Museums, malls and family parks want an attraction that draws visitors and earns its keep by the coin. We need a ride-on animatronic Tyrannosaurus: it stands in one place, looks alive and carries one rider on its back. The body should rock gently. The head should turn and lift, and the mouth, eyes, arms and tail should move. It should also seem to breathe.

It runs indoors on a concrete floor that may be drilled, for about 60 rides a day of 2 to 5 minutes. Visitors will touch it everywhere and put hands in its mouth. Riders need a safe way up and down. Staff must be able to stop it both where the coin goes in and where riders board, and a stopped ride must hold its rider still.

We will build 20 a year in a workshop with plain machine tools and welding; other work can go outside. Nothing may need a specialist to tune it on site.

| Item | Target or limit |
|---|---|
| Length, snout to tail | 4.5 m |
| Floor space, everything included | 5.0 × 2.4 m |
| Total mass | 500 kg at most |
| Rider | up to 80 kg |
| Rocking | ±4° to ±6°, 7 to 12 times a minute |
| Pull on what the rider holds | 800 N, fore and aft |
| One foot on any surface meant for standing | 1000 N |
| Barriers wherever people climb or wait | at least 700 mm high, openings 89 mm at most (EN 1176) |
| Closed mouth | 50 mm of room for a hand |
| Gaps at other moving joints | under 8 mm |
| Supply | 220 V, 1200 W |
| Works cost | €12,000 at most |

---

**1. What governs the design**

The rider governs the rocking axis, and the public governs everything within reach. I take 650 N·m as the working torque for rocking and allow 1300 N·m at the limit. The lighter axes are sized the same way, from estimated masses that the first build must confirm.

**2. Rock the trunk, not the ground**

The legs stand still and the trunk rocks on a hip shaft. A rocking platform would also swing the legs and base, about 120 kg more, and the boarding edge would have to follow it. The feet are staggered by 700 mm, which gives a walking pose and a long stance. Columns and hip bridge are 60 × 60 × 4 tube.

The hip shaft runs in two 35 mm pillow blocks, 260 mm apart. Moving parts and rider weigh about 225 kg (2.2 kN), and the drive rod adds 2.9 kN. The rod acts only 24 mm from the left bearing, which therefore takes 1.1 + 2.6 = 3.7 kN. At 104 mm from the shaft's support, that gives 385 N·m, or 61 MPa in the 40 mm bar.

**3. Cranks set the travel**

Each gearmotor turns one way and swings its axis through a crank and rod. Geometry sets the travel, so there are no encoders or travel limits to tune. Air cylinders lose: 2.9 kN at 6 bar needs a bore of about 80 mm for the body alone, plus a compressor, and air does not hold a rider still.

| Axis | Motor | Crank / lever, mm | Swing, about | Working / limit, N·m |
|---|---|---|---|---|
| Body | 400 W | 42 / 450 | ±5.4° | 650 / 1300 |
| Neck turn | 120 W | 42 / 120 | ±20° | 60 / 120 |
| Head lift | 200 W | 46 / 250 | ±10° | 200 / 400 |
| Jaw | 60 W | 31 / 115 | 30° | 25 / 31 |
| Eyelids | 6 W | 11 / 21 | 60° | 0.5 / 1 |
| Arms | 40 W | 24 / 90 | ±15° | 8 / 16 |
| Tail | 120 W | 40 / 190 | ±12° | 50 / 100 |
| Breathing | 40 W | 4 / 115 | 4° | 25 / 50 |

The limits are set by motor current and hold at mid-swing. Near a crank's dead centre a jammed rod can push harder. The controller must also end the ride when a motor runs 10 s without passing home, or a long stall overheats the board's freewheel diode.

**4. Holding and catching the rider**

The body motor turns at 1500 rpm. A 40:1 worm and a 12-to-48-tooth chain bring that to 9.4 rpm. At the limit the rod carries 1300 / 0.45 = 2.9 kN. This bends the fixed lever, a 60 × 60 × 4 tube, to about 80 MPa at the bridge. The rod acts 62 mm outside the crank shaft's bearing, which gives about 120 MPa of bending in 25 mm C45.

A power-off brake of 4 N·m holds 4 × 40 × 4 × 10.7 = 6.8 kN·m at the hip, before losses. If the rod fails, a rubber buffer on the trunk lands on the fixed lever. If all 650 N·m is unbalanced weight, a fall through the full 10.7° and the buffer's 20 mm stroke, 325 mm from the hip, frees about 160 J. The buffer takes 140 J, so a stronger one is needed, and the lever must be checked for the blow.

**5. A neck that turns and nods without a gap**

Both neck axes cross in the centre of a 250 mm radius ball, so one round seam serves both. Separate axes would make the seam open and close. Elastic cloths cover the corners that open when the head is both turned and lowered. Two springs, stretched about 50 mm at 2.3 N/mm and acting 109 mm from the axis, give 25 N·m. That carries part of the head's weight.

**6. One motor curls the whole tail**

Three upright pins divide the tail. As the root swings, crossed tie rods bend the second joint about a third as far and the last joint about a fifth as far. Two more motors would put weight and cables far out on the tail.

**7. Hide and rock from moulds**

The hide is self-skinning foam, cast in colour in halves and glued to 6 mm steel hoops or straight to the frame. Carving and coating each figure by hand saves the moulds but repeats the labour 20 times a year, and the cost aim decides for moulds. Breathing ribs press the flank out from inside; a groove behind the skin lets it give without a visible seam. The teeth are soft foam that folds over on a hand.

The rocks are ribbed foam too. They cover about 1.7 m², so 30 mm of mortar would weigh at least 100 kg, a fifth of the mass limit.

**8. Getting up and holding on**

The stair runs beside the tail. Set square to the body, its 1.16 m run would take the site to about 3.1 m wide. The boarding step lies level with the flank's widest line, where rocking hardly changes the gap, and it has a soft edge.

Rails stand 703 mm above the tread noses on both sides of the stair. A single low handrail, 290 mm up and with gaps of 102 to 104 mm, would fall about 410 mm short and leave the side toward the tail open. Behind the boarding step the landing's barrier is 700 mm high too; rails that end at the step's level would give only about 250 mm.

The handle post is 30 × 30 × 2.5 in S355. A pull of 800 N, 330 mm above its foot, gives about 125 MPa. The seat post, 40 × 40 × 4, sees about 30 MPa from an 80 kg rider whose weight acts 207 mm behind its foot.

**9. Mains stays in the podium**

A 30 mA breaker and a 24 V supply sit in the podium, so only 24 V enters the figure. One cable with a locking plug runs under the rock and up the left leg to a terminal box at the hip. The branches to neck, arms and head follow the spine, with slack at the neck. Two latching stop buttons in series, one on the desk and one at the landing, cut motor power and drop the brake.

**Making, at 20 a year**

- Frames: sawn tube and laser-cut plate, welded; critical holes finished in jigs.
- Shafts, hubs and bushes: turned from bar.
- Hoops and ribs: bent rod.
- Hide, rocks, tongue and teeth: cast foam. Eyes, lids and claws: printed resin.
- Podium: laser-cut, folded and painted sheet.
- Bought: gearmotors, mounted bearings, rod ends, chain, seat, lap belt, coin acceptor and electrical units. Neck and tail share one gearmotor type.

**Assembly and service**

1. Weld the base. Bolt the legs down with four M16 a foot, then weld the foot plates.
2. Lower the trunk frame onto the hip bridge; fit the body, breathing and arm drives.
3. Hang the head in its yoke, then the three tail sections.
4. Weld on keel and hoops, lay the cables and run the bare frame.
5. Screw down the decks; glue on hide, teeth, eyes and claws.
6. Add seat, stair, podium and rocks on site, and anchor base, stair and podium to the floor.

A belly panel on three M6 screws opens the trunk. The three head drives are reached only by slitting the head's middle seam and gluing it again. I accept that to keep the face free of panels.

**Check against the brief**

The model does not yet have four changes required here: it still lacks the barriers at the boarding step's front and rear ends, a soft lip along its mat, the stronger catch buffer, and the jaw's reduced closing with its corner cloths.

- Length: met, 4.5 m.
- Floor space: met, about 4.5 × 2.0 m.
- Mass: met on estimate. The budget is 380 kg; counting barrier, treads, joists and rock ribs in full gives about 433 kg. Weigh the first one.
- Rider, 80 kg: the seat post (30 MPa against 235) and hip shaft (61 against 345) have static margin; the seat shell is to be tested, and so is the catch once its buffer is changed. Without a belt the rider would rely on the bucket and the handle alone, so the seat's two rear M8 screws also hold a lap belt, through the shell, to the steel seat plate. Before release the belt must be pull-tested there.
- Rocking: met, ±5.4° at 9.4 a minute.
- Handle, 800 N: to be tested. The post has margin, about 125 MPa against 355 MPa, but its foot pad and welds must be proved.
- Standing load, 1000 N: to be tested on treads, landing, boarding step and decks.
- Barriers: met on both sides of the stair and round the landing, except for the way onto the boarding step: at least 700 mm high, with gaps of 73 to 79 mm. **Missed on the boarding step:** it has no barrier at its front end, and at its rear end only the thigh, which rises about 170 mm above the step's mat. This must be put right before public use: both ends need a barrier 700 mm above the step with openings of 89 mm at most. Still to be worked out is how these close toward the flank, which rocks beside them and curves away above its widest line, so that a straight edge leaves too wide an opening there, and how the rear one leaves room to reach the seat. Their steel comes out of the 67 kg left under the mass limit.
- Room in the closed mouth: **missed at the back**. About 70 mm stays open near the front, but this shrinks to a few millimetres at the tongue's root and the mouth's corners. Soft foam helps but does not remove the pinch. Before release the jaw must close less far, so that 50 mm is left in front of the throat lining, and elastic cloth must keep hands out of the narrower corners; whether a finger pressed into it can still be caught is to be tested. If the jaw's crank is shortened for this, its current limit must fall too, or the jaw bites harder. The closing angle, the crank and the cut of the cloths are still to be worked out.
- Other joint gaps: to be tested. The neck and tail seams are 2 mm. **Missed at the boarding step:** where the flank is widest, the mat's edge lies 335 mm from the figure's middle and the flank at most 308 + 13 = 321 mm, so at least 14 mm is open when the flank is drawn in. A soft lip on the mat must fill this and yield to the flank.
- Supply: met. The motors' current limits add up to 33.3 A. With all else the board takes 35 A, or 840 W at 24 V, which is about 990 W from the mains if the supply is 85% efficient.
- Duty of 60 rides a day: to be tested, after fatigue has been worked out for the hip shaft's welds and the crank shaft's keyway.
- Stops at coin and boarding points: met, one at each; the brake then holds the trunk, with 6.8 kN·m against a working 650 N·m.
- Cost: not costed. Suppliers' prices, workshop hours and each figure's share of the moulds must be added up against the €12,000 before release. One-way motors without encoders, sawn tube, flat plate and reusable moulds serve it.

design.py (build123d, millimetres) builds the pieces and their assembly, and ends with product, the parts list, where each made piece names the folder of its shop programs. Its other words: bodies: what moves as one, the first standing still; joins: how the copies of a body hold; joints: a tree, each at 0 in the pose drawn; loops: pins that close a linkage; couples: gears, screws, belts and cables; springs: their two ends; cables: drawn only; order: each copy with the way it comes from, and how far; show: about six seconds of the product at work; stands: false if it is held, hung or bolted down; mounted: what a wall, door or bench holds; slings: cloth or cord fast to two bodies; carries: the load of its use; yearly: how many are made in a year; spec: the ratings, loads, sizes and flows of such a product; drives: what moves each axis; tools: tool points with their payload. Part 1 of 6:

FILE: design.py
import functools
import heapq
import math
import operator
from bisect import bisect
from contextlib import contextmanager
from itertools import accumulate, combinations_with_replacement, pairwise
from typing import NamedTuple

from build123d import *
from build123d import SkipClean


# ---------------------------------------------------------------- Axes: x back from the snout, z up from the floor
HIP = (1950, 1340)  # body rock
NOD = (940, 1520)  # head lift
NECK_X = NOD[0]  # neck turn: both axes cross in the centre of the neck's ball
JAW, JAW_RANGE = (630, 1575), (-8, 22)
LID = (538, 1850)
SHOULDER = (1130, 1250)
TAIL_X = (2500, 3150, 3700)  # the tail's three upright pins
RIB_Y, RIB_Z = 150, 1540  # hinges of the breathing ribs
SOLE = 92
LEG_Y = 255  # the plane in which the thighs slide on the trunk
ARM_Y = 232
STAGGER = 700
RIGHT_ARM_DROP = 9

# ---------------------------------------------------------------- Outer form
SEAM = 2
NECK_BALL, NECK_BALL_R, NECK_LEAN = (NECK_X, 0, NOD[1]), 250, 26
NECK_CLOTH, NECK_CLOTH_AT = (110, 120), (57, 36.5)  # degrees up from the side, and out from the spine
TAIL_SEAM_R = (222, 142, 86)
CHEEK_R, THROAT_R, THROAT_Y = 112, 215, 112
EYE, EYE_R, EYE_OPENING, EYE_SLANT = (508, 1843), 22, (44, 27), 13
ORBIT, ORBIT_Y, ORBIT_R = (516, 1854), 108, 56
LID_ROOM, LID_ROOM_R, LID_THICKNESS = (517, 1857), 40, 4  # the open lid rests under the brow
WEB_X, WEB_Z, LINING = 520, (1523, 1625), 12  # the throat's lining shows as a web in each corner of the mouth

# Rows: x, top, bottom, half width, widest line (% down from the top), roundness above and below (1 an ellipse, less is fuller)
BODY_ROWS = [
    (0, 1682, 1625, 10, 55, 1, 1), (4, 1700, 1602, 34, 60, 0.9, 0.6), (14, 1718, 1592, 58, 62, 0.9, 0.4), (50, 1762, 1582, 92, 68, 0.9, 0.3),
    (103, 1801, 1570, 110, 72, 0.9, 0.3), (174, 1826, 1560, 121, 75, 0.9, 0.3), (245, 1837, 1561, 127, 75, 0.9, 0.3), (315, 1843, 1578, 131, 75, 0.9, 0.3),
    (377, 1851, 1592, 141, 74, 0.9, 0.3), (430, 1868, 1470, 162, 54, 0.8, 0.5), (480, 1888, 1378, 179, 45, 0.65, 0.7), (554, 1912, 1384, 190, 45, 0.6, 0.72),
    (642, 1930, 1395, 190, 44, 0.6, 0.9), (690, 1928, 1402, 182, 45, 0.7, 0.95), (735, 1918, 1406, 166, 52, 0.95, 0.95), (782, 1892, 1380, 165, 54, 1.05, 0.95),
    (812, 1872, 1330, 168, 52, 1.05, 1), (850, 1841, 1310, 173, 51, 1.05, 1), (882, 1819, 1260, 180, 50, 1.05, 1), (940, 1780, 1216, 195, 50, 1.05, 1),
    (996, 1744, 1165, 214, 50, 1, 1), (1084, 1726, 1100, 242, 51, 1, 1), (1160, 1726, 1064, 264, 52, 1, 1), (1263, 1725, 1043, 288, 54, 1, 0.95),
    (1414, 1713, 1032, 308, 55, 1, 0.9), (1530, 1702, 1005, 306, 53, 1, 0.95), (1640, 1693, 982, 284, 48, 0.95, 1), (1750, 1690, 950, 254, 44, 0.85, 1.1),
    (1882, 1694, 915, 270, 42, 0.7, 1.2), (2015, 1674, 900, 290, 42, 0.65, 1.2), (2148, 1648, 898, 288, 41, 0.65, 1.3), (2215, 1631, 908, 278, 40, 0.65, 1.4),
    (2300, 1607, 952, 258, 41, 0.72, 1.15), (2402, 1577, 973, 228, 47, 0.85, 1), (2510, 1539, 1004, 204, 50, 0.95, 0.95), (2690, 1480, 1028, 174, 52, 1, 0.95),
    (2865, 1429, 1046, 148, 53, 1, 0.95), (3087, 1371, 1053, 120, 54, 1, 0.95), (3265, 1328, 1065, 104, 54, 1, 0.95), (3444, 1288, 1049, 91, 54, 1, 1),
    (3623, 1240, 1024, 79, 54, 1, 1), (3846, 1166, 1015, 60, 52, 1, 1), (4023, 1111, 1005, 45, 50, 1, 1), (4202, 1066, 994, 32, 50, 1, 1),
    (4328, 1036, 987, 22, 50, 1, 1), (4470, 1006, 984, 10, 50, 1, 1), (4500, 997, 987, 5, 50, 1, 1)]
JAW_ROWS = [
    (58, 1368, 1342, 10, 40, 1, 1), (62, 1374, 1334, 30, 35, 0.5, 1), (72, 1376, 1320, 50, 32, 0.4, 0.9), (98, 1377, 1293, 69, 30, 0.3, 0.8),
    (155, 1392, 1271, 82, 30, 0.3, 0.7), (217, 1422, 1288, 88, 30, 0.3, 0.7), (288, 1472, 1320, 94, 30, 0.3, 0.7), (356, 1536, 1343, 106, 34, 0.3, 0.7),
    (400, 1606, 1354, 126, 40, 0.3, 0.7), (450, 1666, 1366, 148, 44, 0.35, 0.7), (510, 1700, 1378, 166, 46, 0.4, 0.7), (600, 1736, 1392, 182, 44, 0.4, 0.8),
    (690, 1742, 1400, 180, 44, 0.45, 0.85), (760, 1730, 1410, 156, 46, 0.5, 0.9)]
PALATE_Z, PALATE_ROWS = 1634, [(48, 24, 34), (80, 52, 56), (150, 74, 74), (240, 84, 78), (310, 87, 64), (398, 88, 16), (420, 82, 14)]  # x, half width, depth
TONGUE_ROWS = [(112, 1372, 1345, 26, 70, 0.6, 1), (140, 1386, 1348, 43, 65, 0.5, 1), (216, 1426, 1365, 56, 60, 0.5, 1), (303, 1496, 1420, 63, 60, 0.6, 1), (356, 1548, 1460, 69, 60, 0.6, 1), (378, 1572, 1480, 72, 60, 0.5, 1)]

# Limb rows: front x, z, back x, z, outer and inner half width, widest line (% from the front), roundness at front and back
THIGH_ROWS = [
    (1640, 1060, 2085, 1040, 138, 96, 40, 0.9, 1.2), (1680, 1160, 2180, 1135, 152, 90, 40, 0.95, 1.6), (1748, 1278, 2275, 1255, 152, 80, 40, 1.1, 2),
    (1800, 1390, 2322, 1370, 128, 60, 42, 1.5, 2), (1860, 1465, 2290, 1445, 78, 40, 46, 1.9, 2), (1950, 1515, 2200, 1500, 26, 20, 50, 2, 2), (2030, 1528, 2110, 1523, 4, 4, 50, 2, 2)]
GROIN = [(-5, 1162), (14, 1108), (60, 1010), (140, 930)]  # the inner half of a leg ends close under the belly: depth from its parting, z
FOOT_ROWS = [(1650, SOLE, 1927, SOLE, 119, 119, 50, 0.8, 0.8), (1665, 150, 1915, 150, 110, 110, 50, 0.8, 0.8)]
LEFT_LEG_ROWS = FOOT_ROWS + [
    (1680, 225, 1925, 215, 106, 100, 50, 0.8, 0.8), (1730, 295, 1966, 285, 104, 90, 50, 0.8, 0.8), (1760, 370, 2002, 372, 108, 88, 50, 0.8, 0.9), (1762, 445, 1986, 452, 104, 84, 50, 0.8, 0.9),
    (1730, 554, 1951, 555, 102, 80, 50, 0.8, 0.9), (1678, 673, 1955, 665, 112, 88, 50, 0.9, 0.9), (1628, 805, 1980, 780, 126, 98, 48, 0.9, 0.9), (1615, 900, 1974, 880, 126, 100, 42, 0.85, 1), (1616, 965, 1985, 955, 126, 100, 38, 0.85, 1.2)] + THIGH_ROWS
RIGHT_LEG_ROWS = [(a + STAGGER, b, c + STAGGER, *rest) for a, b, c, *rest in FOOT_ROWS] + [
    (2385, 225, 2628, 220, 106, 100, 50, 0.8, 0.8), (2410, 295, 2617, 300, 104, 90, 50, 0.8, 0.8), (2412, 365, 2621, 390, 106, 88, 50, 0.8, 0.8), (2376, 436, 2598, 470, 106, 86, 50, 0.8, 0.8),
    (2300, 505, 2518, 560, 102, 82, 50, 0.8, 0.9), (2170, 588, 2470, 685, 112, 90, 50, 0.9, 0.9), (2020, 688, 2387, 796, 126, 98, 48, 0.9, 0.9), (1860, 810, 2285, 895, 130, 100, 45, 0.9, 1),
    (1760, 960, 2215, 990, 136, 100, 42, 0.9, 1.1), (1722, 1080, 2195, 1080, 146, 96, 40, 0.9, 1.3), (1722, 1180, 2222, 1170, 152, 90, 40, 0.95, 1.7)] + THIGH_ROWS[2:]
ARM_ROWS = [
    (812, 1180, 826, 1158, 29, 29, 50, 0.35, 0.35), (836, 1195, 843, 1157, 35, 35, 50, 0.45, 0.45), (868, 1197, 868, 1146, 37, 37, 50, 0.55, 0.55), (915, 1190, 908, 1136, 31, 31, 50, 0.8, 0.8), (965, 1184, 950, 1120, 28, 28, 50, 1, 1),
    (1018, 1176, 1022, 1090, 38, 32, 50, 1, 1), (1038, 1178, 1108, 1068, 44, 28, 50, 1, 1), (1046, 1190, 1164, 1112, 48, 24, 50, 1, 1), (1048, 1224, 1196, 1200, 54, 24, 48, 1, 1.1),
    (1046, 1264, 1236, 1250, 56, 24, 46, 1.1, 1.2), (1044, 1300, 1256, 1296, 57, 24, 46, 1.2, 1), (1044, 1336, 1266, 1336, 58, 24, 46, 1.3, 0.9)]
FINGER_GAP, FINGER_ROOT, CLAW_Y = 14, 888, 16
SHOULDER_R = 78
# Toe rows, from the claw back to the ankle: distance ahead of the ankle, half width, height on the left and on the right foot
TOE_ROWS = [(-480, 27, 58, 54), (-455, 42, 76, 60), (-410, 54, 92, 64), (-360, 49, 92, 60), (-300, 58, 98, 62), (-245, 54, 104, 62), (-180, 62, 124, 76), (-110, 66, 158, 140), (-60, 62, 196, 190), (-20, 50, 215, 215)]
ANKLE_X, TOES = 1790, ((0, 1), (25, 0.8), (-25, 0.8))  # each toe's splay and relative length


def fan(count, first, last):
    """Evenly spaced strokes from the first to the last."""
    return [tuple(a + (b - a) * k / (count - 1) for a, b in zip(first, last)) for k in range(count)]


def spot(height, radius, x, z):
    """A stroke so short that it is a knob or a pit."""
    return height, radius, x - 0.6 * radius, z, x, z, x + 0.6 * radius, z


# Carving, seen from the side: height (a furrow if negative), half width, and x, z of start, middle and end
HEAD_CARVING = [
    (46, 42, 425, 1856, 480, 1882, 580, 1878), (24, 30, 440, 1862, 466, 1878, 505, 1884), (-14, 44, 440, 1800, 485, 1806, 550, 1828), (16, 28, 450, 1820, 486, 1860, 556, 1868),  # brow horn, orbit, hood over the eye
    (11, 15, 436, 1800, 495, 1768, 566, 1815), (8, 11, 468, 1822, 505, 1804, 548, 1830), (13, 22, 425, 1850, 412, 1770, 385, 1680),  # folds under the eye, the bar before it
    (-34, 36, 636, 1876, 612, 1805, 582, 1735), (14, 24, 660, 1900, 680, 1810, 650, 1715), (-18, 18, 700, 1785, 704, 1755, 706, 1730),  # temple, its rim, ear
    (16, 48, 390, 1700, 480, 1712, 590, 1705), (-16, 62, 190, 1725, 290, 1745, 385, 1770), (-12, 14, 150, 1775, 260, 1808, 400, 1812),  # cheek bone, hollow of the snout, its rim
    (-22, 20, 38, 1700, 62, 1738, 104, 1765), (10, 14, 58, 1670, 88, 1722, 135, 1762),  # nostril and its wing
    *fan(4, (13, 16, 115, 1680, 160, 1745, 235, 1785), (13, 16, 290, 1675, 335, 1720, 375, 1765)),  # wrinkles of the snout
    *(spot(7, 18, x, z) for x, z in ((150, 1806), (205, 1819), (262, 1827), (320, 1832))),  # knobs on its bridge
    *(spot(-8, 17, x, z) for x, z in ((100, 1636), (172, 1622), (270, 1626), (350, 1648), (430, 1662), (510, 1678))),  # pits along the lip
    (6, 26, 30, 1630, 200, 1606, 400, 1650), (-10, 16, 440, 1622, 560, 1655, 700, 1688)]  # lip, line of the mouth
NECK_CARVING = [
    (14, 50, 720, 1840, 860, 1720, 1080, 1640), (-9, 16, 730, 1740, 870, 1650, 1060, 1635), (-8, 15, 850, 1635, 950, 1585, 1080, 1575),
    *fan(3, (-11, 16, 735, 1700, 890, 1600, 1040, 1500), (-11, 16, 750, 1600, 860, 1545, 960, 1440)), (12, 38, 760, 1660, 890, 1570, 1010, 1460),
    *(spot(7, 24, x, z) for x, z in ((795, 1462), (872, 1410), (940, 1340), (995, 1275))),  # knobs on the throat
    *fan(3, (-8, 16, 775, 1385, 800, 1420, 810, 1490), (-8, 16, 925, 1230, 955, 1290, 950, 1380))]  # folds of the throat
TRUNK_CARVING = [
    (22, 36, 1040, 1440, 1130, 1560, 1290, 1612), (40, 105, 1125, 1230, 1130, 1380, 1220, 1520),  # shoulder blade and muscle
    *fan(6, (13, 21, 1325, 1500, 1375, 1345, 1365, 1195), (13, 21, 1545, 1535, 1622, 1375, 1585, 1215)),  # ribs
    *fan(2, (-10, 18, 1190, 1430, 1275, 1350, 1335, 1215), (-10, 18, 1180, 1380, 1248, 1315, 1305, 1190)), (-26, 62, 1222, 1280, 1215, 1200, 1190, 1110),  # folds and hollow behind the arm
    (-17, 30, 1230, 1270, 1305, 1140, 1460, 1102), (-19, 34, 1420, 1100, 1640, 1180, 1790, 1370), (-18, 30, 1800, 1390, 1745, 1495, 1600, 1552),  # round the rib cage
    (14, 44, 1300, 1220, 1450, 1150, 1660, 1250), (-9, 30, 1290, 1520, 1450, 1566, 1640, 1548),
    (14, 60, 1800, 1560, 1900, 1590, 2010, 1585), (16, 55, 2030, 1580, 2120, 1570, 2190, 1530), (14, 60, 2230, 1540, 2330, 1490, 2380, 1410)]  # hip bone
TAIL_CARVING = [
    (-13, 38, 2300, 1230, 2560, 1290, 2900, 1320), (14, 55, 2260, 1130, 2560, 1205, 2900, 1270), (-11, 30, 2250, 1060, 2560, 1135, 2860, 1235),
    (-8, 20, 2300, 1010, 2800, 1105, 3400, 1100), (-8, 26, 2900, 1165, 3250, 1190, 3800, 1095)]
JAW_CARVING = [
    (18, 62, 510, 1480, 610, 1520, 715, 1540), (-13, 18, 490, 1480, 590, 1580, 740, 1605), (9, 30, 440, 1530, 560, 1620, 720, 1650),
    (-7, 18, 410, 1390, 440, 1470, 500, 1555), (5, 20, 90, 1345, 250, 1405, 400, 1545)]
THIGH_CARVING = [
    (14, 55, 1670, 980, 1760, 1210, 1890, 1410), (-13, 30, 1720, 1010, 1850, 1200, 1930, 1370), (12, 50, 1820, 1070, 1960, 1230, 2010, 1440),
    (-12, 26, 1900, 1120, 2070, 1240, 2150, 1450), (12, 50, 1900, 1040, 2120, 1200, 2240, 1400), *fan(4, (-5, 15, 1790, 1240, 1910, 1305, 2090, 1320), (-6, 15, 1830, 1375, 1950, 1440, 2130, 1455))]  # muscles, and creases across them
LEFT_LEG_CARVING = THIGH_CARVING + [
    (-18, 28, 1755, 880, 1850, 960, 2060, 1030), (-14, 26, 1675, 860, 1735, 700, 1850, 560), (16, 62, 1770, 880, 1800, 760, 1860, 620),
    (-12, 22, 1880, 920, 1880, 790, 1915, 670), (12, 50, 1880, 480, 1900, 380, 1840, 250), (-8, 20, 1795, 500, 1800, 370, 1750, 240)]
RIGHT_LEG_CARVING = THIGH_CARVING[2:] + [(16, 62, 2060, 880, 2230, 730, 2400, 580), (-13, 26, 1980, 790, 2180, 650, 2370, 520), (-11, 24, 2230, 870, 2370, 740, 2460, 600), (12, 50, 2520, 480, 2545, 380, 2520, 250)]
ARM_CARVING = [(6, 30, 1100, 1140, 1115, 1210, 1130, 1280), (-5, 12, 1050, 1165, 1085, 1140, 1125, 1130)]
FLANK, FLANK_R, FLANK_GROOVE, FLANK_Y = (1490, 1345), 165, 20, 250  # the part of the flank that breathes
UPPER_GUM = [(-20, 1616), (90, 1590), (177, 1577), (238, 1578), (308, 1596), (385, 1626)]
LOWER_GUM = [(40, 1360), (128, 1366), (216, 1406), (303, 1468), (356, 1520), (400, 1585)]
MOUTH_LINE = [(425, 1632), (497, 1636), (556, 1664)]
JOWL = [(682, 1476), (520, 1400)]  # the jaw's rear edge

TEETH = {"Small tooth": (14, 26), "Middle tooth": (17, 40), "Large tooth": (20, 62)}  # width at the root, length; soft skinned foam, which folds over on a hand
HORN_TAPER = ((0, 1), (0.3, 0.89), (0.55, 0.71), (0.8, 0.44), (1, 0.16))  # of teeth and claws: share of the length, and of the root's size
UPPER_TEETH = [(22, 14, 1), (30, 40, 1), (52, 64, 1), (82, 80, 1), (112, 90, 2), (143, 96, 1), (175, 101, 2), (207, 104, 1), (240, 106, 2), (272, 107, 1), (302, 108, 2), (334, 111, 1), (364, 116, 0)]  # x, y, size
LOWER_TEETH = [(78, 18, 1), (96, 42, 0), (119, 53, 0), (142, 60, 0), (168, 64, 0), (194, 67, 1), (224, 70, 0), (248, 72, 1), (272, 74, 0), (293, 75, 1), (316, 78, 0), (337, 82, 0), (362, 88, 0)]
SCALE = 14  # the length of a small scale of the hide
SCALES = {"head": 3800, "jaw": 1000, "trunk": 3800, "tail": (700, 400, 240), "leg": (1700, 500), "arm": (500, 280), "toe": 300, "mouth": 260, "rock": 700}  # how many lie on a half
SCUTE, SCUTE_HEIGHT, RIDGE_WIDTH = 44, 17, 20
SINK = 0.5  # how far the hoops press into the foam
# Rock rows: x, how far the near and the far edge lie to the animal's left, height, crest (% from the near edge), roundness of both slopes
BORDER_ROWS = [
    (822, 940, 640, 140, 66, 1.2, 0.6), (860, 1010, 580, 186, 68, 1.5, 0.7), (980, 1055, 540, 200, 68, 1.7, 0.7), (1150, 1060, 525, 182, 66, 1.5, 0.7), (1330, 1010, 520, 144, 62, 1.2, 0.5), (1480, 950, 520, 128, 60, 1.1, 0.5),
    (1560, 880, 510, 112, 62, 1.2, 0.4), (1640, 905, 490, 156, 62, 1.4, 0.5), (1800, 915, 465, 196, 64, 1.6, 0.6), (1980, 865, 440, 224, 60, 1.5, 0.7), (2160, 825, 410, 218, 56, 1.4, 0.7), (2280, 790, 395, 168, 56, 1.3, 0.6),
    (2420, 730, 350, 180, 54, 1.2, 0.6), (2500, 755, 300, 210, 54, 1.3, 0.7), (2590, 770, 250, 268, 56, 1.5, 0.7), (2760, 740, 200, 280, 54, 1.4, 0.7), (2900, 690, 160, 298, 52, 1.1, 0.7), (3000, 660, 170, 240, 50, 1, 0.7),
    (3070, 620, 210, 130, 50, 0.8, 0.7), (3135, 540, 300, 40, 50, 0.6, 0.6)]
SIDE_ROWS = [
    (500, 160, -300, 110, 66, 1.2, 0.7), (550, 330, -400, 210, 72, 1.6, 0.8), (680, 470, -455, 256, 74, 1.9, 0.8), (850, 485, -465, 240, 72, 1.5, 0.8),
    (1000, 460, -460, 208, 70, 0.9, 0.6), (1130, 360, -440, 176, 70, 0.7, 0.5), (1210, 60, -400, 140, 60, 0.5, 0.4), (1240, -80, -330, 106, 50, 0.4, 0.4)]
ROCK_CARVING = [  # seen from above: ledges, with a bedding crack over each, and cross cracks
    (40, 44, 860, 950, 1080, 1000, 1330, 945), (-26, 24, 850, 900, 1120, 935, 1420, 860), (18, 40, 1000, 870, 1220, 860, 1500, 790), (-20, 22, 870, 830, 1080, 815, 1300, 720), (-18, 20, 1240, 640, 1380, 760, 1440, 930),
    (44, 38, 1700, 860, 1870, 855, 2060, 800), (-32, 22, 1640, 825, 1860, 795, 2120, 765), (22, 38, 1620, 760, 1850, 740, 2080, 670), (-18, 20, 1700, 720, 1900, 670, 2100, 570), (-26, 24, 2100, 830, 2130, 730, 2260, 620),
    (26, 44, 2160, 770, 2280, 720, 2410, 640), (44, 38, 2440, 700, 2660, 715, 2900, 650), (-32, 22, 2440, 665, 2700, 655, 2980, 620), (20, 38, 2500, 610, 2680, 600, 2860, 520), (-24, 22, 2500, 540, 2680, 540, 2850, 440),
    (-26, 24, 2930, 690, 2900, 560, 2800, 360), (22, 44, 2950, 600, 3020, 520, 3060, 380), (-20, 26, 2290, 450, 2350, 560, 2440, 660),
    (-24, 28, 560, 200, 820, 330, 1100, 300), (24, 50, 560, 100, 820, 210, 1100, 150), (-26, 28, 540, -80, 850, 60, 1180, -60), (-20, 26, 940, -400, 980, -180, 900, 60)]
ROCKS = {"Side rock": (SIDE_ROWS, 500, 1240), "Front rock": (BORDER_ROWS, 822, 1560), "Middle rock": (BORDER_ROWS, 1560, 2420), "Rear rock": (BORDER_ROWS, 2420, 3135)}
ROCK_WALL, ROCK_PITCH = 55, 95  # of shell and ribs

# ---------------------------------------------------------------- Steelwork: tube sections are width, depth, wall
X, Y, Z = Vector(1, 0, 0), Vector(0, 1, 0), Vector(0, 0, 1)
BASE_TUBE, LEG_TUBE, TRUSS_TUBE, LIGHT_TUBE = (80, 40, 2), (60, 60, 4), (40, 40, 3), (20, 20, 1.5)
BEARER = (*BASE_TUBE[:2], 2.5)  # the cross tubes under the feet
CAP, THIN, THICK, HEAVY = 3, 6, 10, 12  # plate
FIT = 0.02  # shafts lie this much under their bores
WELD_GAP = 0.3
BASE_X, BASE_Y = (900, 2900), (-580, 435)
FOOT_X, COLUMN_Y, FOOT_PLATE, FOOT_BOLTS, PAD = 1795, 290, 200, (55, 75), 16
PAD_Z = BASE_TUBE[1] + PAD
FOOT_Z = PAD_Z + HEAVY
LEFT_COLUMN = [(FOOT_X, FOOT_Z), (1880, 400), (1790, 860), (1968, 1295)]
RIGHT_COLUMN = [(FOOT_X + STAGGER, FOOT_Z), (2515, 420), (1990, 950), (1944, 1295)]
# Mounted bearings: bore, centre height, length, bolt spacing, width, foot, bolt hole, ring width
UCP207, UCP205 = (35, 47.6, 167, 127, 48, 18, 17, 43), (25, 36.5, 140, 105, 38, 15, 13, 34)
UCFL205 = (25, 16, 130, 99, 68, 13, 16, 34)
FLANGE_UNIT, HIP_BAR, SHAFT_BAR = 36, 40, 28
HIP_BEARING_Y = 130
BRIDGE_Z = HIP[1] - UCP207[1] - THICK - LEG_TUBE[0] / 2
SHIELD_AT, SHIELD_R, SHIELD_CABLE, SHIELD_HOLE = (25, 0), 110, (59, -18), 36  # from the hip bridge; the shields keep fingers out of the trunk
SPINE = [(1150, 1596), (1340, 1642), (1990, 1612), (2380, 1512)]
KEEL = [(1150, 1135), (1950, 1040), (2380, 1052)]
CHORD_Z, FRONT_POST_X, REAR_POST_X, RIB_POST_X = 1380, 1130, 2400, (1400, 1670)
NECK_Z, YOKE_Z, YOKE_Y = (1408, 1620), (1458, 1570), 47
SPRING_EYES, SPRING_Y = ((1028, 1590), (865, 1715)), 75
SNOUT_TOP, SNOUT_BOTTOM = [(130, 1752), (440, 1800)], [(130, 1660), (440, 1660)]
NAPE, THROAT = [(690, 1872), (790, 1830), (930, 1728)], [(690, 1462), (790, 1420), (900, 1310)]
JAW_BAR, CHIN = (544, 1525), (140, 1326)
TAIL_Z, TAIL_SLEEVE = (1075, 1464), (35, 35, 3)  # the sleeve is 1 wider inside than the shaft
TAIL_ROOT_X = TAIL_X[0] + TAIL_SLEEVE[0] / 2
TAIL_CHORDS = [([(TAIL_ROOT_X, 1408), (3105, 1296)], [(TAIL_ROOT_X, 1130), (3105, 1116)]), ([(3160, 1294), (3655, 1170)], [(3160, 1118), (3655, 1072)])]
KNUCKLE_Z, LUG_REACH, END_PLAY = [(1104, 1308), (1060, 1182)], 35, 0.5
PIVOT_BUSH, BUSH_FLANGE = (14, 10.2), (20, 2)  # seat and bore; the flange takes the thrust
PIVOT_GAP = BUSH_FLANGE[1] + END_PLAY
TAIL_TUBES = ((20, 30, 2), (20, 20, 2), (40, 20, 2))
TAIL_TIP = [(3710, 1104), (4150, 1039)]
HOOP_ROD, RIB_WIRE = 6, 10
SNOUT_HOOPS, NECK_HOOPS = (200, 320), (755, 818, 880)
TRUNK_HOOPS = (1345, 1440, 1635, 1730, 1830, 2095, 2180, 2265, 2350)
TAIL_HOOPS = [(2750, 2860, 2970, 3080), (3310, 3450, 3590)]
SNOUT_WIDTH, NECK_WIDTH = [(130, 52), (440, 78)], [(690, 112), (790, 122), (900, 138)]  # half widths of the room
TRUNK_WIDTH = [(1150, 150), (1220, 172), (1340, 225), (1600, 225), (1750, 185), (1950, 195), (1990, 195), (2380, 182)]
TAIL_WIDTH = [[(2515, 135), (3105, 80)], [(3160, 76), (3655, 48)]]
RIB_X = (1460, 1580)
BELLY_X, BELLY_Y, BELLY_Z, BELLY_SCREW_X, BELLY_WASHER = (1360, 2340), 140, 1160, (1490, 1880, 2210), (40, 6.4, 2)  # the service panel
ARM_AXLE, ARM_BOSS, ARM_PIN, ARM_ROD = 16, 28, 5, 18

SEAT_AT, SEAT_TILT, SEAT_PLATE, SEAT_BOLTS = (1822, 1812), 6, (200, 160, 5), (65, 55)
SEAT_POST_X, SEAT_POST_OFFSET = 1636, -28
HANDLE_FOOT_X, HANDLE_TOP, HANDLE_TUBE, HANDLE_BAR = 1454, (1493, 2012), (30, 30, 2.5), (20, 300)
HANDLE_PAD = (90, 40)  # spreads the handle post's load over the spine

STAIR_X, STAIR_Y, STAIR_POST, STRINGER, HANDRAIL = (1275, 1768), (480, 900), (50, 50, 1.2), (120, 50, 1.5), (40, 40, 1.5)
STAIR_SLOPE, STRINGER_Z, HANDRAIL_Z, NEWEL_X, BALUSTER_PITCH = 43, 1314, 2080, 3070, 96
STAIR_RAIL_Z, GUARD_Z, HEAD_POST_Z = 685, 1780, 1820  # the head posts also carry the handrails
GUARD, GUARD_GAP = 700, 89  # EN 1176: a barrier's height, and its widest opening
LANDING_Z, STAIR_HEAD_X, TREADS, TREAD_SHEET, BALUSTERS = GUARD_Z - GUARD, 2080, 6, 2.5, 9  # the top tread is level with the landing
RISE = LANDING_Z / TREADS
GOING = RISE / math.tan(math.radians(STAIR_SLOPE))
STEP_Z, NOSING, STEP_MAT, STEP_LIP = 1335, (80, 50, 1.5), 20, 25  # the boarding step, level with the flank's widest line, where rocking hardly changes the gap
STEP_EDGE = [(1301, 313), (1390, 336), (1580, 330), (1700, 287), (1742, 263)]  # of its soft mat: just clear of all that the flank sweeps

PODIUM, PODIUM_TURN, PLINTH, COLUMN, DESK, DESK_SLOPE, DESK_Z = (548, -765), 8, (490, 330, 198), 150, (490, 335, 42), 21, 838
SHEET, DESK_SHEET, LID_MARGIN, COIN_PLATE, COIN_Z = 1.5, 2, 25, (64, 124), 630
BOARD, BOARD_HOLES, BOARD_AT, STANDOFF = (220, 130, 1.6), [(x, y) for x in (-105, 0, 105) for y in (-60, 60)], (-72, 70), 8
BOARD_EDGE, CHANNEL_X, CHANNEL_PITCH, SIGNAL_X = 6.5, -73.5, 21, 60  # terminals: eight outputs and the brake along the front edge, the signals along the back
INLET_X, INLET_Y, COIN_X, SOUND_X, BRAKE_X, INTERLOCK_X = -95, (-36, -50), -22, -42, 94.5, 20
# Cased units: length, width, height, and where they stand (x, y, turn) on the podium's floor
UNITS = {"Power supply": ((250, 127, 64), [(-165, 0, 90)]), "Contactor": ((60, 50, 70), [(165, -110, 0)]), "Residual-current breaker": ((36, 80, 75), [(0, 117, 0)])}
PLAYER, PLAYER_AT, SPEAKER_AT, SPEAKER_HOLES = (80, 50, 22), (130, 55), (135, -60), 116
WELL_Z, WELL_WIDTH, CASH_BOX = (450, 690), 84, (140, 80, 60)  # coins fall in a well of their own in the column; the cables pass on both sides of it
DOOR_Z, DOOR, DOOR_FRAME, DOOR_STUDS = 505, (84, 90), (124, 116), (54, 40)  # the locked cash door in the column's back
STOP_AT, STOP_STATION, STOP_STATION_Z = (165, 21), (66, 66, 50), 1600  # one stop button stands out from the desk's top edge, and one faces the landing
GLAND_AT, STOP_GLAND_AT, SOCKET_AT, BOND_AT, HATCH_AT, HATCH, SWITCH_Z = (176, 52), (210, 52), (125, 60), (-120, 30), (0, 76), (180, 140), 50  # on the podium's back
CABLE_Y, PLUG = -440, 60  # where the figure's cable enters the base, and the length of its plug
BASE_HOLE, SPINE_HOLE, GROMMET_FLANGE = 28, 10, 2  # cable ways
EARTH_AT, FRAME_EARTH_AT = (75, 135), (22, -104)  # on the podium's floor and on the terminal plate
FLOOR_SLEEVE = (6, 4.2)
DECK_LUG, JOIST = 15, (40, 40, 1.5)
ANCHOR_REACH, ANCHOR_WELL = 48, 45  # the floor anchors stand clear of rocks and feet, under plugged holes in the decks
ANCHOR_LUGS = [((1280, BASE_Y[0] + BASE_TUBE[1]), 90), ((BASE_X[1] - BASE_TUBE[1], -70), 180), ((2790, BASE_Y[1] - BASE_TUBE[1]), -90), ((1280, BASE_Y[1] - BASE_TUBE[1]), -90)]
DECK_SCREWS = [(x, y) for y in (BASE_Y[0] + BASE_TUBE[1] + DECK_LUG, BASE_Y[1] - BASE_TUBE[1] - DECK_LUG) for x in (1100, 1900, 2700)]
SENSOR, SENSOR_GAP = (12, 75), 2  # the body crank's home sensor
CATCH_X, CATCH_Z, BUFFER, BUFFER_STUD, HARNESS_Z = 1625, 1314, (47, 41, 38), 12, 1588
TERMINAL_BOX, TERMINAL_STRIP, TERMINAL_AT, BOX_WALL, BOX_SCREWS = (150, 120, 58), (110, 30, 44), (2100, 1435), 2, (70, 55)
# Cables at the terminal box: diameter, x, y, and whether they leave upward (1) or downward (-1)
LEADS = {"figure": (20, 2085, -54, -1), "earth": (3, 2122, -38, -1), "home": (4, 2050, -70, -1), "body": (10, 2052, -44, 1), "breathing": (6, 2052, -64, 1), "tail": (8, 2148, -62, -1), "neck": (8, 2090, -37, 1),
         "arms": (6, 2107, -45, 1), "lift": (9, 2124, -54, 1), "jaw": (7, 2140, -63, 1), "eyelids": (5, 2157, -71, 1), "seat": (5, 2071, -37, 1)}
LEAD_HOLE = 12


# ---------------------------------------------------------------- Drives: each gearmotor turns a crank, whose rod rocks a lever
class Gearmotor(NamedTuple):
    wheel: float  # radius of the gearbox round its output
    depth: float
    worm: float  # centre distance
    can: tuple  # the motor's diameter and length
    circle: float
    screw: int
    screws: int
    shaft: int


class Link(NamedTuple):
    face: Plane  # the gearbox's mounting face; its normal is the crank's axis
    crank: float
    rod: float
    size: int  # of the rod ends
    tip: Vector  # the lever's pin
    far: bool = False  # the lever lies beyond the rod, and not on the crank's side
    lift: float = 0  # a longer crank pin
    hand: int = 1


def polar(centre, radius, angle):
    return (centre[0] + radius * math.cos(math.radians(angle)), centre[1] + radius * math.sin(math.radians(angle)))


def xz(point, y=0):
    return Vector(point[0], y, point[1])


def facing(origin, normal, x_dir=X):
    return Plane(origin, x_dir=x_dir, z_dir=normal)


MOTORS = {"Body": Gearmotor(58, 88, 50, (100, 225), 85, 8, 4, 20), "Lift": Gearmotor(48, 74, 40, (78, 155), 75, 6, 4, 18), "Swing": Gearmotor(40, 60, 30, (64, 125), 65, 6, 4, 14),
          "Jaw": Gearmotor(40, 40, 32, (60, 105), 51, 6, 3, 14), "Arm": Gearmotor(36, 38, 28, (52, 95), 51, 6, 3, 14), "Breathing": Gearmotor(36, 38, 28, (52, 95), 51, 6, 3, 12),
          "Eyelid": Gearmotor(17, 22, 8, (25, 32), 25, 3, 3, 6)}
MOTOR_TURN = {"Body": -90, "Neck": 75, "Lift": -90, "Jaw": 180, "Eyelid": 0, "Arm": 90, "Tail": -90, "Left rib": 90}  # where each motor points, about its output
KEYS = {14: (5, 2), 18: (6, 2.5), 20: (6, 2.5), 25: (8, 3)}  # DIN 6885: width, and height above the shaft; smaller shafts have a flat
CIRCLIPS = {14: (13.4, 1, 17.6), 18: (17, 1.2, 21.8), 25: (23.9, 1.2, 29.9)}  # DIN 471: groove, thickness, outside
HUBS = {12: 26, 14: 28, 18: 32}  # outside diameter, by shaft
FLAT, KEY_PLAY, CIRCLIP_PLAY, SHAFT_END = 1, 0.3, 0.1, 3
ROD_ENDS = {3: (6, 4.5, 14, 21, 10, 6.5, 4), 6: (9, 6.75, 20, 30, 12, 11, 6), 10: (14, 10.5, 28, 43, 20, 17, 6), 12: (16, 12, 32, 50, 22, 19, 7), 14: (19, 13.5, 36, 57, 25, 22, 9)}  # ISO 12240-4 K: ball width, eye width, eye, length, thread, shank; spacer
BALLS = {3: 7.9, 6: 12.7, 10: 19, 12: 22.2, 14: 25.4}
CRANK_GAP, HUB_GAP, BODY_CRANK = 14, 2, 25  # from a gearbox's face to its crank, and to the crank's hub; the body crank's thickness
HUB_LENGTH = CRANK_GAP + THICK - HUB_GAP
ANCHORS = [polar(root, ANCHOR_REACH, turn) for root, turn in ANCHOR_LUGS]
ROCK_TIP, LIFT_TIP, JAW_TIP = polar(HIP, 450, 202), polar(NOD, 250, 166), polar(JAW, 115, 171)
LID_TIP, ARM_TIP = polar(LID, 21, -120), polar(SHOULDER, 90, -90)
NECK_TIP, TAIL_LEVER_TIP, RIB_TIP_Y = polar((NECK_X, 0), 120, 80), polar((TAIL_X[0], 0), 190, 225), 35
CRANK_SHAFT, CRANK_BEARING_Y, BODY_MOTOR, CHAIN_Y = (1478, 1313.5), (-44, 88), (1720, 1290), 130
CHAIN_PITCH, CHAIN_LINKS, SPROCKETS, ROLLER = 12.7, 70, (12, 48), 8.5  # ISO 606 08B-1
LINKS = {"Body": Link(facing(xz(CRANK_SHAFT, -52), -Y), 42, 152, 12, xz(ROCK_TIP)),
         "Neck": Link(facing((1295, 57, 1508), -Z), 42, 340, 10, Vector(*NECK_TIP), far=True),
         "Lift": Link(facing((734, THIN / 2, 1715), -Y), 46, 140, 10, xz(LIFT_TIP), far=True),
         "Jaw": Link(facing((538, THIN / 2, 1721), -Y), 31, 144, 6, xz(JAW_TIP), far=True),
         "Eyelid": Link(facing((618, THIN / 2, 1832), -Y), 11, 80, 3, xz(LID_TIP), far=True),
         "Arm": Link(facing((1290, -TRUSS_TUBE[1] / 2, 1182), -Y), 24, 161, 10, xz(ARM_TIP), far=True),
         "Tail": Link(facing((2234, 3, 1267), -Z), 40, 190, 10, Vector(*TAIL_LEVER_TIP), far=True),
         "Left rib": Link(facing((1560, 0, 1448), -X, -Y), 4, 102, 6, Vector(0, -RIB_TIP_Y, RIB_Z), lift=20),
         "Right rib": Link(facing((1560, 0, 1448), -X, -Y), 4, 102, 6, Vector(0, RIB_TIP_Y, RIB_Z), lift=35, hand=-1)}
RIB_ROD = math.hypot(RIB_TIP_Y, RIB_Z - LINKS["Left rib"].face.origin.Z - LINKS["Left rib"].crank)
LINKS.update({name: LINKS[name]._replace(rod=RIB_ROD) for name in ("Left rib", "Right rib")})
TIES = [((2548, 16), (TAIL_X[1], -62), 1185, 14), ((3188, 16), (TAIL_X[2], -33), 1143, 12)]  # crossed rods that curl the tail: anchor, lever's pin, height, thread

SOCKET_HEAD = {3: 5.5, 4: 7, 6: 10, 8: 13, 10: 16, 12: 18, 14: 21}  # ISO 4762
HEXAGON = {3: (5.5, 2, 2.4, 4), 4: (7, 2.8, 3.2, 5), 6: (10, 4, 5.2, 7), 8: (13, 5.3, 6.8, 9.2), 10: (16, 6.4, 8.4, 11.4), 12: (18, 7.5, 10.8, 14.4), 14: (21, 8.8, 12.8, 17), 16: (24, 10, 14.8, 19)}  # flats, head, nut, lock nut
WASHER = (16, 8.4, 1.6)  # ISO 7089
CLEARANCE = {3: 3.4, 4: 4.5, 6: 6.6, 8: 9, 10: 11, 14: 15.5, 16: 18}  # ISO 273

STEEL, STRONG_STEEL, SHEET_STEEL, TURNING_STEEL = "mild steel S235", "structural steel S355", "steel DC01", "free-cutting steel 11SMnPb30"
PRIMER, BAMBOO, CREAM, BLUE_GREEN, DARK = "#6e3428 paint", "#b5853c paint", "#d6d4b8 paint", "#3f6a72 paint", "#27302e paint"
HIDE, RIDGE, FLESH, IVORY, HORN, ROCK, STONE = "#8c6230 rubber", "#4f3620 rubber", "#8e1622 rubber", "#e9ddbf rubber", "#3d2b22 plastic", "#ad8d76 rubber", "#ad8d76 paint"


# ---------------------------------------------------------------- Sculpted bodies
def row_at(rows, stations, s):
    """The row at station s, on curves that pass through the given rows and never overshoot them."""
    k = min(max(bisect(stations, s) - 1, 0), len(rows) - 2)

    def rate(i):
        i = min(max(i, 0), len(rows) - 2)
        return [(b - a) / (stations[i + 1] - stations[i]) for a, b in zip(rows[i], rows[i + 1])]

    def slope(i):
        return [2 * p * q / (p + q) if p * q > 0 else 0 for p, q in zip(rate(i - 1), rate(i))]

    h = stations[k + 1] - stations[k]
    t = (s - stations[k]) / h
    return [(1 + 2 * t) * (1 - t) ** 2 * a + t * (1 - t) ** 2 * h * p + t * t * (3 - 2 * t) * b + t * t * (t - 1) * h * q for a, b, p, q in zip(rows[k], rows[k + 1], slope(k), slope(k + 1))]


@functools.cache
def stroke_path(stroke):
    """A stroke of the carving: the box that it reaches, its height and half width, and points along it."""
    height, width, (a, m, b) = *stroke[:2], (complex(*stroke[k:k + 2]) for k in (2, 4, 6))
    path = [a * (1 - t) * (1 - 2 * t) + 4 * m * t * (1 - t) + b * t * (2 * t - 1) for t in (k / 10 for k in range(11))]
    xs, zs = [p.real for p in path], [p.imag for p in path]
    return min(xs) - width, max(xs) + width, min(zs) - width, max(zs) + width, height, width, path


def relief(strokes, x, z):
    """How far the strokes raise the surface at x, z. Each fades toward its ends."""
    total, here = 0, complex(x, z)
    for x0, x1, z0, z1, height, width, path in strokes:
        if x0 < x < x1 and z0 < z < z1:
            away = min(abs(here - a - (b - a) * min(max(((here - a) / (b - a)).real, 0), 1)) for a, b in pairwise(path))
            along = 2 * ((here - path[0]) / (path[-1] - path[0])).real - 1
            total += height * math.cos(math.pi / 2 * min(away / width, 1)) ** 2 / (1 + 1.5 * along ** 4)
    return total


def faired(points):
    """A run of points, eased as a cubic spline eases its control points."""
    return [points[0], *(tuple((a + 4 * b + c) / 6 for a, b, c in zip(*three)) for three in zip(points, points[1:], points[2:])), points[-1]]


def arch(row, carving, count):
    """Half a section: the points of an arch toward +y that stands on the line from a to b in the plane y = 0."""
    xa, za, xb, zb, half, widest, round_a, round_b = row
    span = math.hypot(xb - xa, zb - za)
    crown, dx, dz = span * widest / 100, (xb - xa) / span, (zb - za) / span
    turns = [math.pi * (1 - math.cos(math.pi * k / 200)) / 2 for k in range(1, 200)]
    fine = [0j, *(complex(crown - (crown if t < math.pi / 2 else span - crown) * math.cos(t), half * math.sin(t) ** (round_a if t < math.pi / 2 else round_b)) for t in turns), complex(span)]
    fine = [p + (crown - p.real) * 0.03 * p.imag / half for p in fine]  # draft
    run = [0, *accumulate(abs(b - a) for a, b in pairwise(fine))]
    strokes = [s for s in map(stroke_path, carving) if s[0] < max(xa, xb) and s[1] > min(xa, xb)]
    points = [fine[0]]
    for s in (run[-1] * k / count for k in range(1, count)):
        i = bisect(run, s) - 1
        way = (fine[i + 1] - fine[i]) / (run[i + 1] - run[i])
        p = fine[i] + way * (s - run[i])
        points.append(p + 1j * way * relief(strokes, xa + dx * p.real, za + dz * p.real) * math.sin(math.pi / 2 * min(p.imag / max(0.55 * half, 30), 1)) ** 2)
    return faired([(xa + dx * p.real, p.imag, za + dz * p.real) for p in (*points, fine[-1])])


def square_to(a, b, c):
    """A triangle's normal, as long as twice its area."""
    ux, uy, uz, vx, vy, vz = b[0] - a[0], b[1] - a[1], b[2] - a[2], c[0] - a[0], c[1] - a[1], c[2] - a[2]
    return uy * vz - uz * vy, uz * vx - ux * vz, ux * vy - uy * vx


def dot(a, b):
    return sum(map(operator.mul, a, b))


def unfolded(a, b, c):
    """Whether three knots run the right way round in their net."""
    return (b[1] - a[1]) * (c[0] - a[0]) > (b[0] - a[0]) * (c[1] - a[1])


def scale_pattern(net, count):
    """So many three-cornered scales on a net of points, each by its knots (row, place in the row).
    The knots whose loss changes the form least are drawn into their neighbours, so that the scales are small in the folds and large on the flats."""
    at = {(i, k): p for i, row in enumerate(net) for k, p in enumerate(row)}
    last, pairs = max(at), list(combinations_with_replacement(range(4), 2))
    scales = {s for i in range(last[0]) for k in range(last[1]) for s in (((i, k), (i, k + 1), (i + 1, k + 1)), ((i, k), (i + 1, k + 1), (i + 1, k)))}
    around, planes = {knot: set() for knot in at}, {}
    for s in scales:
        normal = square_to(*map(at.get, s))
        plane, area = (*normal, -dot(normal, at[s[0]])), math.hypot(*normal)
        planes[s] = [plane[m] * plane[n] * (1 + (m != n)) / area for m, n in pairs]
        for knot in s:
            around[knot].add(s)
    form = {knot: list(map(math.fsum, zip(*map(planes.get, own)))) for knot, own in around.items()}
    powers = {knot: [a * b for a, b in combinations_with_replacement((*p, 1), 2)] for knot, p in at.items()}
    rims = {knot: {(way, knot[way]) for way in (0, 1) if knot[way] in (0, last[way])} for knot in at}

    def loss(a, b):
        return round((dot(form[a], powers[b]) + dot(form[b], powers[b]) + (math.dist(at[a], at[b]) / SCALE) ** 4) * (4 if rims[a] else 1), 1)

    def lies_well(old, new):
        before, after = square_to(*map(at.get, old)), square_to(*map(at.get, new))
        return unfolded(*new) and dot(before, after) > 0.92 * math.hypot(*before) * math.hypot(*after) and (after[1] > 0 or before[1] < 0)

    queue = sorted((loss(a, b), a, b) for a in at for b in set().union(*around[a]) if a != b and rims[a] <= rims[b])
    while len(scales) > count and queue:
        was, a, b = heapq.heappop(queue)
        if a not in around or b not in around:
            continue
        if (now := loss(a, b)) > was:
            heapq.heappush(queue, (now, a, b))
            continue
        drawn = {s: tuple(b if knot == a else knot for knot in s) for s in around[a] if b not in s}
        if all(lies_well(*pair) for pair in drawn.items()):
            met = set().union(*around[a]).difference(*around[b])
            for s in (*around[a], *drawn.values()):
                for holder in (scales, *map(around.get, s)):
                    holder ^= {s}
            del around[a]
            form[b] = list(map(operator.add, form[a], form[b]))
            for p, q in (pair for knot in met for pair in ((knot, b), (b, knot)) if rims[pair[0]] <= rims[pair[1]]):
                heapq.heappush(queue, (loss(p, q), p, q))
    return along_folds(scales, at)


def along_folds(scales, at):
    """Parts each pair of scales the other way where the hide then lies smoother."""
    tip = {(s[k - 2], s[k - 1]): s[k] for s in sorted(scales) for k in range(3)}

    @functools.cache
    def normal(*s):
        way = square_to(*map(at.get, s))
        return [v / math.hypot(*way) for v in way]

    def creases(a, b, c, d):
        sides = [(p, q, r, tip.get((q, p))) for p, q, r in ((b, c, a), (c, a, b), (a, d, b), (d, b, a))]
        return sum(math.dist(at[p], at[q]) * math.dist(normal(p, q, r), normal(q, p, s)) ** 2 for p, q, r, s in ((a, b, c, d), *sides) if s)

    for a, b in (side for _ in range(3) for side in list(tip) if side[0] < side[1]):
        c, d = tip.get((a, b)), tip.get((b, a))
        if c and d and all(unfolded(*s) and normal(*s)[1] > 0 for s in ((d, c, a), (c, d, b))) and creases(d, c, a, b) < creases(a, b, c, d) - 0.01:
            del tip[a, b], tip[b, a]
            tip.update({(s[k - 2], s[k - 1]): s[k] for s in ((d, c, a), (c, d, b)) for k in range(3)})
    return sorted((a, b, c) for (a, b), c in tip.items() if a < min(b, c))


def vault(arches, count):
    """The solid under a hide of so many scales that spans the arches, with a flat back and flat ends."""
    net = list(zip(*map(faired, zip(*arches))))
    scales = scale_pattern(net, count)
    knots = sorted(set().union(*scales))
    first, last, top, bottom = ([knot for knot in knots if knot[way] == knots[end][way]] for way in (0, 1) for end in (0, -1))
    return faceted([net[i][k] for i, k in outline] for outline in (first, last, top + bottom[::-1], *scales))


def faceted(outlines):
    """The solid that flat faces with these outlines shut in."""
    return Solid(Shell([Face(Wire.make_polygon(outline)) for outline in outlines]))


def banded(rings):
    """The solid between like polygons with parallel sides."""
    return faceted([rings[0], rings[-1], *((a[k - 1], a[k], b[k], b[k - 1]) for a, b in pairwise(rings) for k in range(len(a)))])


def half_body(rows, start, end, step, count, scales, carving=(), nose=0):
    """The +y half of a body between two values of x. nose: the length over which the sections crowd toward a round tip."""
    sections = round((end - start + nose) / step)
    runs = [(end - start + nose) * k / sections for k in range(sections + 1)]
    places = [start + (s * s / (4 * nose) if s < 2 * nose else s - nose) for s in runs]
    cuts = [row_at(rows, [r[0] for r in rows], x) for x in places]
    return vault([arch((x, top, x, bottom, *rest), carving, count) for x, (_, top, bottom, *rest) in zip(places, cuts)], scales)


def half_limb(rows, inner, step, count, scales, carving=()):
    """The outer or the inner half of a limb, as an arch toward +y."""
    rows = [(*r[:4], r[5 if inner else 4], *r[6:]) for r in rows]
    stations = [0, *accumulate((math.dist(a[:2], b[:2]) + math.dist(a[2:4], b[2:4])) / 2 for a, b in pairwise(rows))]
    sections = round(stations[-1] / step)
    return vault([arch(row_at(rows, stations, stations[-1] * k / sections), carving, count) for k in range(sections + 1)], scales)


def side_plane(y):
    """Sketches on it are drawn in x and z; its normal points to -y."""
    return Plane.XZ.offset(-y)


def prism(outline, y0, y1, corner=0, grow=0):
    """An outline in x and z, drawn out from y0 to y1."""
    with BuildPart() as part:
        with BuildSketch(side_plane(y0)):
            with BuildLine():
                FilletPolyline(*outline, radius=corner, close=True) if corner else Polyline(*outline, close=True)
            make_face()
            if grow:
                offset(amount=grow, kind=Kind.INTERSECTION)
        extrude(amount=y1 - y0, dir=(0, 1, 0))
    return part.part


def drum(centre, radius, y0, y1):
    """A cylinder across the body."""
    with BuildPart() as part:
        with BuildSketch(side_plane(y0)), Locations(centre):
            Circle(radius)
        extrude(amount=y1 - y0, dir=(0, 1, 0))
    return part.part


@functools.cache
def carved(body, *cutters):
    """A body less some others; offcuts are dropped."""
    with SkipClean():
        rest = body.cut(*cutters) if cutters else body
    return max(rest.solids(), key=lambda s: s.bounding_box(optimal=False).diagonal)


def all_but(region):
    """The cutter that trims a half body to a region."""
    return prism(rectangle(-400, 4600, -100, 3000), -5, 450) - region


def other_side(shape, y=0):
    return shape.mirror(side_plane(y))


def neck_side(radius):
    """All that lies ahead of the neck's ball joint, and the ball."""
    leaning = Plane(Pos(NECK_BALL) * Rot(0, NECK_LEAN, 0))
    with BuildPart() as part:
        with BuildSketch(leaning):
            with BuildLine():
                rim = polar((0, 0), radius, -88)
                RadiusArc((radius, 0), rim, radius)
                Polyline(rim, (rim[0], -900), (-1300, -900), (-1300, 0), (radius, 0))
            make_face()
        revolve(axis=Axis(NECK_BALL, leaning.x_dir))
    return part.part


def ahead_of_pin(k, gap=0):
    """All that lies ahead of the round seam behind a pin of the tail."""
    x, radius = TAIL_X[k], TAIL_SEAM_R[k] + gap
    with BuildPart() as part:
        with BuildSketch():
            with BuildLine():
                ThreePointArc((x, -radius), (x + radius, 0), (x, radius))
                Polyline((x, radius), (x, 600), (0, 600), (0, -600), (x, -600), (x, -radius))
            make_face()
        extrude(amount=2200)
    return part.part


def room(rows):
    """The room inside the foam, which lies on the hoops in flat strips: straight runs between sections (x, top, bottom, half width)."""
    rings = []
    for x, top, bottom, half in rows:
        radius = hoop_radius(half, top - bottom)
        centres = rectangle(radius - half, half - radius, bottom + radius, top - radius)
        rings.append([(x, *polar(centres[k // 5], radius / math.cos(math.radians(9)), 189 + 18 * k)) for k in range(20)])
    return banded(rings)


def about_jaw(points, angle):
    """Points as the jaw carries them when it opens by an angle."""
    return [polar(JAW, math.hypot(x, z), math.degrees(math.atan2(z, x)) + angle) for x, z in about(JAW, *points)]


# Each foam half is a form: a body, what the mould's cavity trims off it, and the hollows that the mould's core takes out of it.
@functools.cache
def head_body():
    return half_body(BODY_ROWS, 0, 1202, 7.5, 88, SCALES["head"], HEAD_CARVING + NECK_CARVING + TRUNK_CARVING, nose=40)


@functools.cache
def head_form():
    swept = [(380, 1626), *MOUTH_LINE, JAW, *about_jaw(JOWL, JAW_RANGE[1] + 1), (380, 1350)]
    mouth = carved(prism([*UPPER_GUM, (450, 1627), JAW, (620, 1300), (-20, 1300)], -10, 300), drum(JAW, THROAT_R - SEAM, -20, 310))
    cheek = prism(swept, THROAT_Y, 300) + drum(JAW, CHEEK_R + SEAM, THROAT_Y, 300)
    return head_body(), [mouth, cheek, drum(ORBIT, ORBIT_R, ORBIT_Y, 300), all_but(neck_side(NECK_BALL_R - SEAM))], head_hollows()


@functools.cache
def brow_form():
    """The hide round the eye, which goes on after eye and lid."""
    length, height = EYE_OPENING
    with BuildPart() as opening:
        for y, size in ((LID_Y, 0.95), (LID_Y + 60, 1.6)):
            with BuildSketch(side_plane(y) * Location(EYE, EYE_SLANT)):
                with BuildLine():
                    for way in (1, -1):
                        ThreePointArc((-way * size * length / 2, 0), (0, way * size * height / 2), (way * size * length / 2, 0))
                make_face()
        loft()
    return head_body(), [all_but(drum(ORBIT, ORBIT_R, ORBIT_Y - 10, 300)), opening.part], [drum(ORBIT, 2 * ORBIT_R + 20, 0, ORBIT_Y), drum(LID_ROOM, LID_ROOM_R, 0, LID_Y + LID_THICKNESS + 1)]


@functools.cache
def lining_form():
    """It stands on the rear edges of its webs, and bulges toward +y."""
    with BuildPart() as part:
        with BuildSketch():
            Polygon(*rectangle(*(z - JAW[1] for z in WEB_Z), 0, THROAT_R), align=None)
            with Locations((0, WEB_X - JAW[0])):
                Circle(THROAT_R - SEAM, mode=Mode.INTERSECT)
        extrude(amount=THROAT_Y, both=True)
    return part.part, [], [Pos(0, WEB_X - JAW[0]) * Cylinder(THROAT_R - SEAM - LINING, 2 * (THROAT_Y - LINING))]


@functools.cache
def jaw_form():
    outline = [*LOWER_GUM, *about_jaw(MOUTH_LINE, 1 - JAW_RANGE[0]), JAW, *JOWL, (JOWL[1][0], 1250), (40, 1250)]
    return half_body(JAW_ROWS, 58, 760, 10, 40, SCALES["jaw"], JAW_CARVING, nose=30), [all_but(prism(outline, -10, 300) + drum(JAW, CHEEK_R, -10, 300))], jaw_hollows()


@functools.cache
def trunk_body():
    return half_body(BODY_ROWS, 834, 2740, 10, 72, SCALES["trunk"], NECK_CARVING + TRUNK_CARVING + TAIL_CARVING)


def under_shoulder(radius, y, ahead):
    """The round of the shoulder and what lies under it, from y outward."""
    x, z = SHOULDER
    return prism(rectangle(x - radius - ahead, x + radius, z - 250, z), y, 400) + drum(SHOULDER, radius, y, 400)


@functools.cache
def trunk_form():
    thigh = prism([(1590, 900), (1660, 1170), (1735, 1300), (1790, 1440), (1790, 1700), (2480, 1700), (2480, 900)], LEG_Y - SEAM, 400)
    armpit = under_shoulder(SHOULDER_R + SEAM, ARM_Y - ARM_ROWS[-1][5] - SEAM, 0)
    return trunk_body(), [thigh, armpit, all_but(ahead_of_pin(0))], [neck_side(NECK_BALL_R), belly_opening(), flank_groove(), *trunk_hollows()]

def flank_groove():
    """From inside, round the rib cage: it leaves a web of foam that gives when the breathing ribs press the flank out."""
    with BuildPart() as part:
        with BuildSketch(side_plane(0)), Locations(FLANK):
            RegularPolygon(FLANK_R + FLANK_GROOVE, 12)
            RegularPolygon(FLANK_R, 12, mode=Mode.SUBTRACT)
        extrude(amount=FLANK_Y, dir=(0, 1, 0))
    return part.part


def belly_opening():
    return prism(rectangle(*BELLY_X, 800, BELLY_Z), -10, BELLY_Y)


@functools.cache
def belly_form():
    """The service panel. A key reaches its three screws through wells in the middle seam."""
    wells = [seat * hole_shape(Bore((0, 0, -2 * HEAVY), d, "cut", Z, 2 * HEAVY + depth)) for seat in BELLY_SEATS for d, depth in ((BELLY_WASHER[0] + 2, BELLY_WASHER[2]), (12, 200))]
    return trunk_body(), [all_but(belly_opening())], trunk_hollows()[:2] + wells


@functools.cache
def tail_form(k):
    end = BODY_ROWS[-1][0] if k == 2 else TAIL_X[k + 1] + TAIL_SEAM_R[k + 1] + 10
    return half_body(BODY_ROWS, TAIL_X[k] + 10, end, 20, (48, 36, 20)[k], SCALES["tail"][k], TAIL_CARVING), [] if k == 2 else [all_but(ahead_of_pin(k + 1))], [ahead_of_pin(k, SEAM), *tail_hollows(k)]


@functools.cache
def leg_form(left, inner):
    """Drawn about the leg's own parting plane, toward +y."""
    rows, carving = (LEFT_LEG_ROWS, LEFT_LEG_CARVING) if left else (RIGHT_LEG_ROWS, RIGHT_LEG_CARVING)
    if not inner:
        return half_limb(rows, False, 13, 48, SCALES["leg"][inner], carving), [], leg_hollows(left)
    with BuildPart() as belly:
        with BuildSketch(Plane.YZ.offset(1500)):
            Polygon(*GROIN, (140, 1600), (-5, 1600), align=None)
        extrude(amount=1000)
    return half_limb(rows[:-4], True, 16, 28, SCALES["leg"][inner], carving[-4:]), [belly.part], []


@functools.cache
def arm_form(inner):
    return half_limb(ARM_ROWS, inner, 10, 18, SCALES["arm"][inner], () if inner else ARM_CARVING), [all_but(under_shoulder(SHOULDER_R, -10, 300))], arm_hollows(inner)


@functools.cache
def toes_form(left):
    """Three toes about the ankle, with the sole on y = 0 and their backs toward +y."""
    with SkipClean(), BuildPart() as part:
        for turn, size in TOES:
            rows = [(x * size, half, -half, (high if left else low) * (size + 1) / 2, 50, 0.8, 0.8) for x, half, high, low in TOE_ROWS]
            scutes = fan(8, (7, 18, -420 * size, -40, -428 * size, 0, -420 * size, 40), (7, 18, -110 * size, -40, -118 * size, 0, -110 * size, 40))
            add(half_body(rows, rows[0][0], rows[-1][0] - abs(turn), 10, 16, SCALES["toe"], scutes).rotate(Axis.Y, turn))
    return part.part.solid(), [], [ankle()]


@functools.cache
def ankle():
    """What the toes lie against, in their own axes."""
    half = half_limb(LEFT_LEG_ROWS[:5], False, 20, 24, SCALES["toe"] // 2)
    return (half + other_side(half)).translate((-ANKLE_X, 0, -SOLE - 1)).rotate(Axis.X, -90)


def foam(form, mirrored=False):
    """A foam piece, or its mirror image."""
    body, trims, hollows = form
    piece = carved(body, *trims, *hollows)
    return other_side(piece) if mirrored else piece

# ---------------------------------------------------------------- The room inside the foam
def height_on(run, x):
    """The height of a broken line at x."""
    (xa, za), (xb, zb) = run[(k := min(max(bisect([p[0] for p in run], x) - 1, 0), len(run) - 2)):k + 2]
    return za + (zb - za) * (x - xa) / (xb - xa)
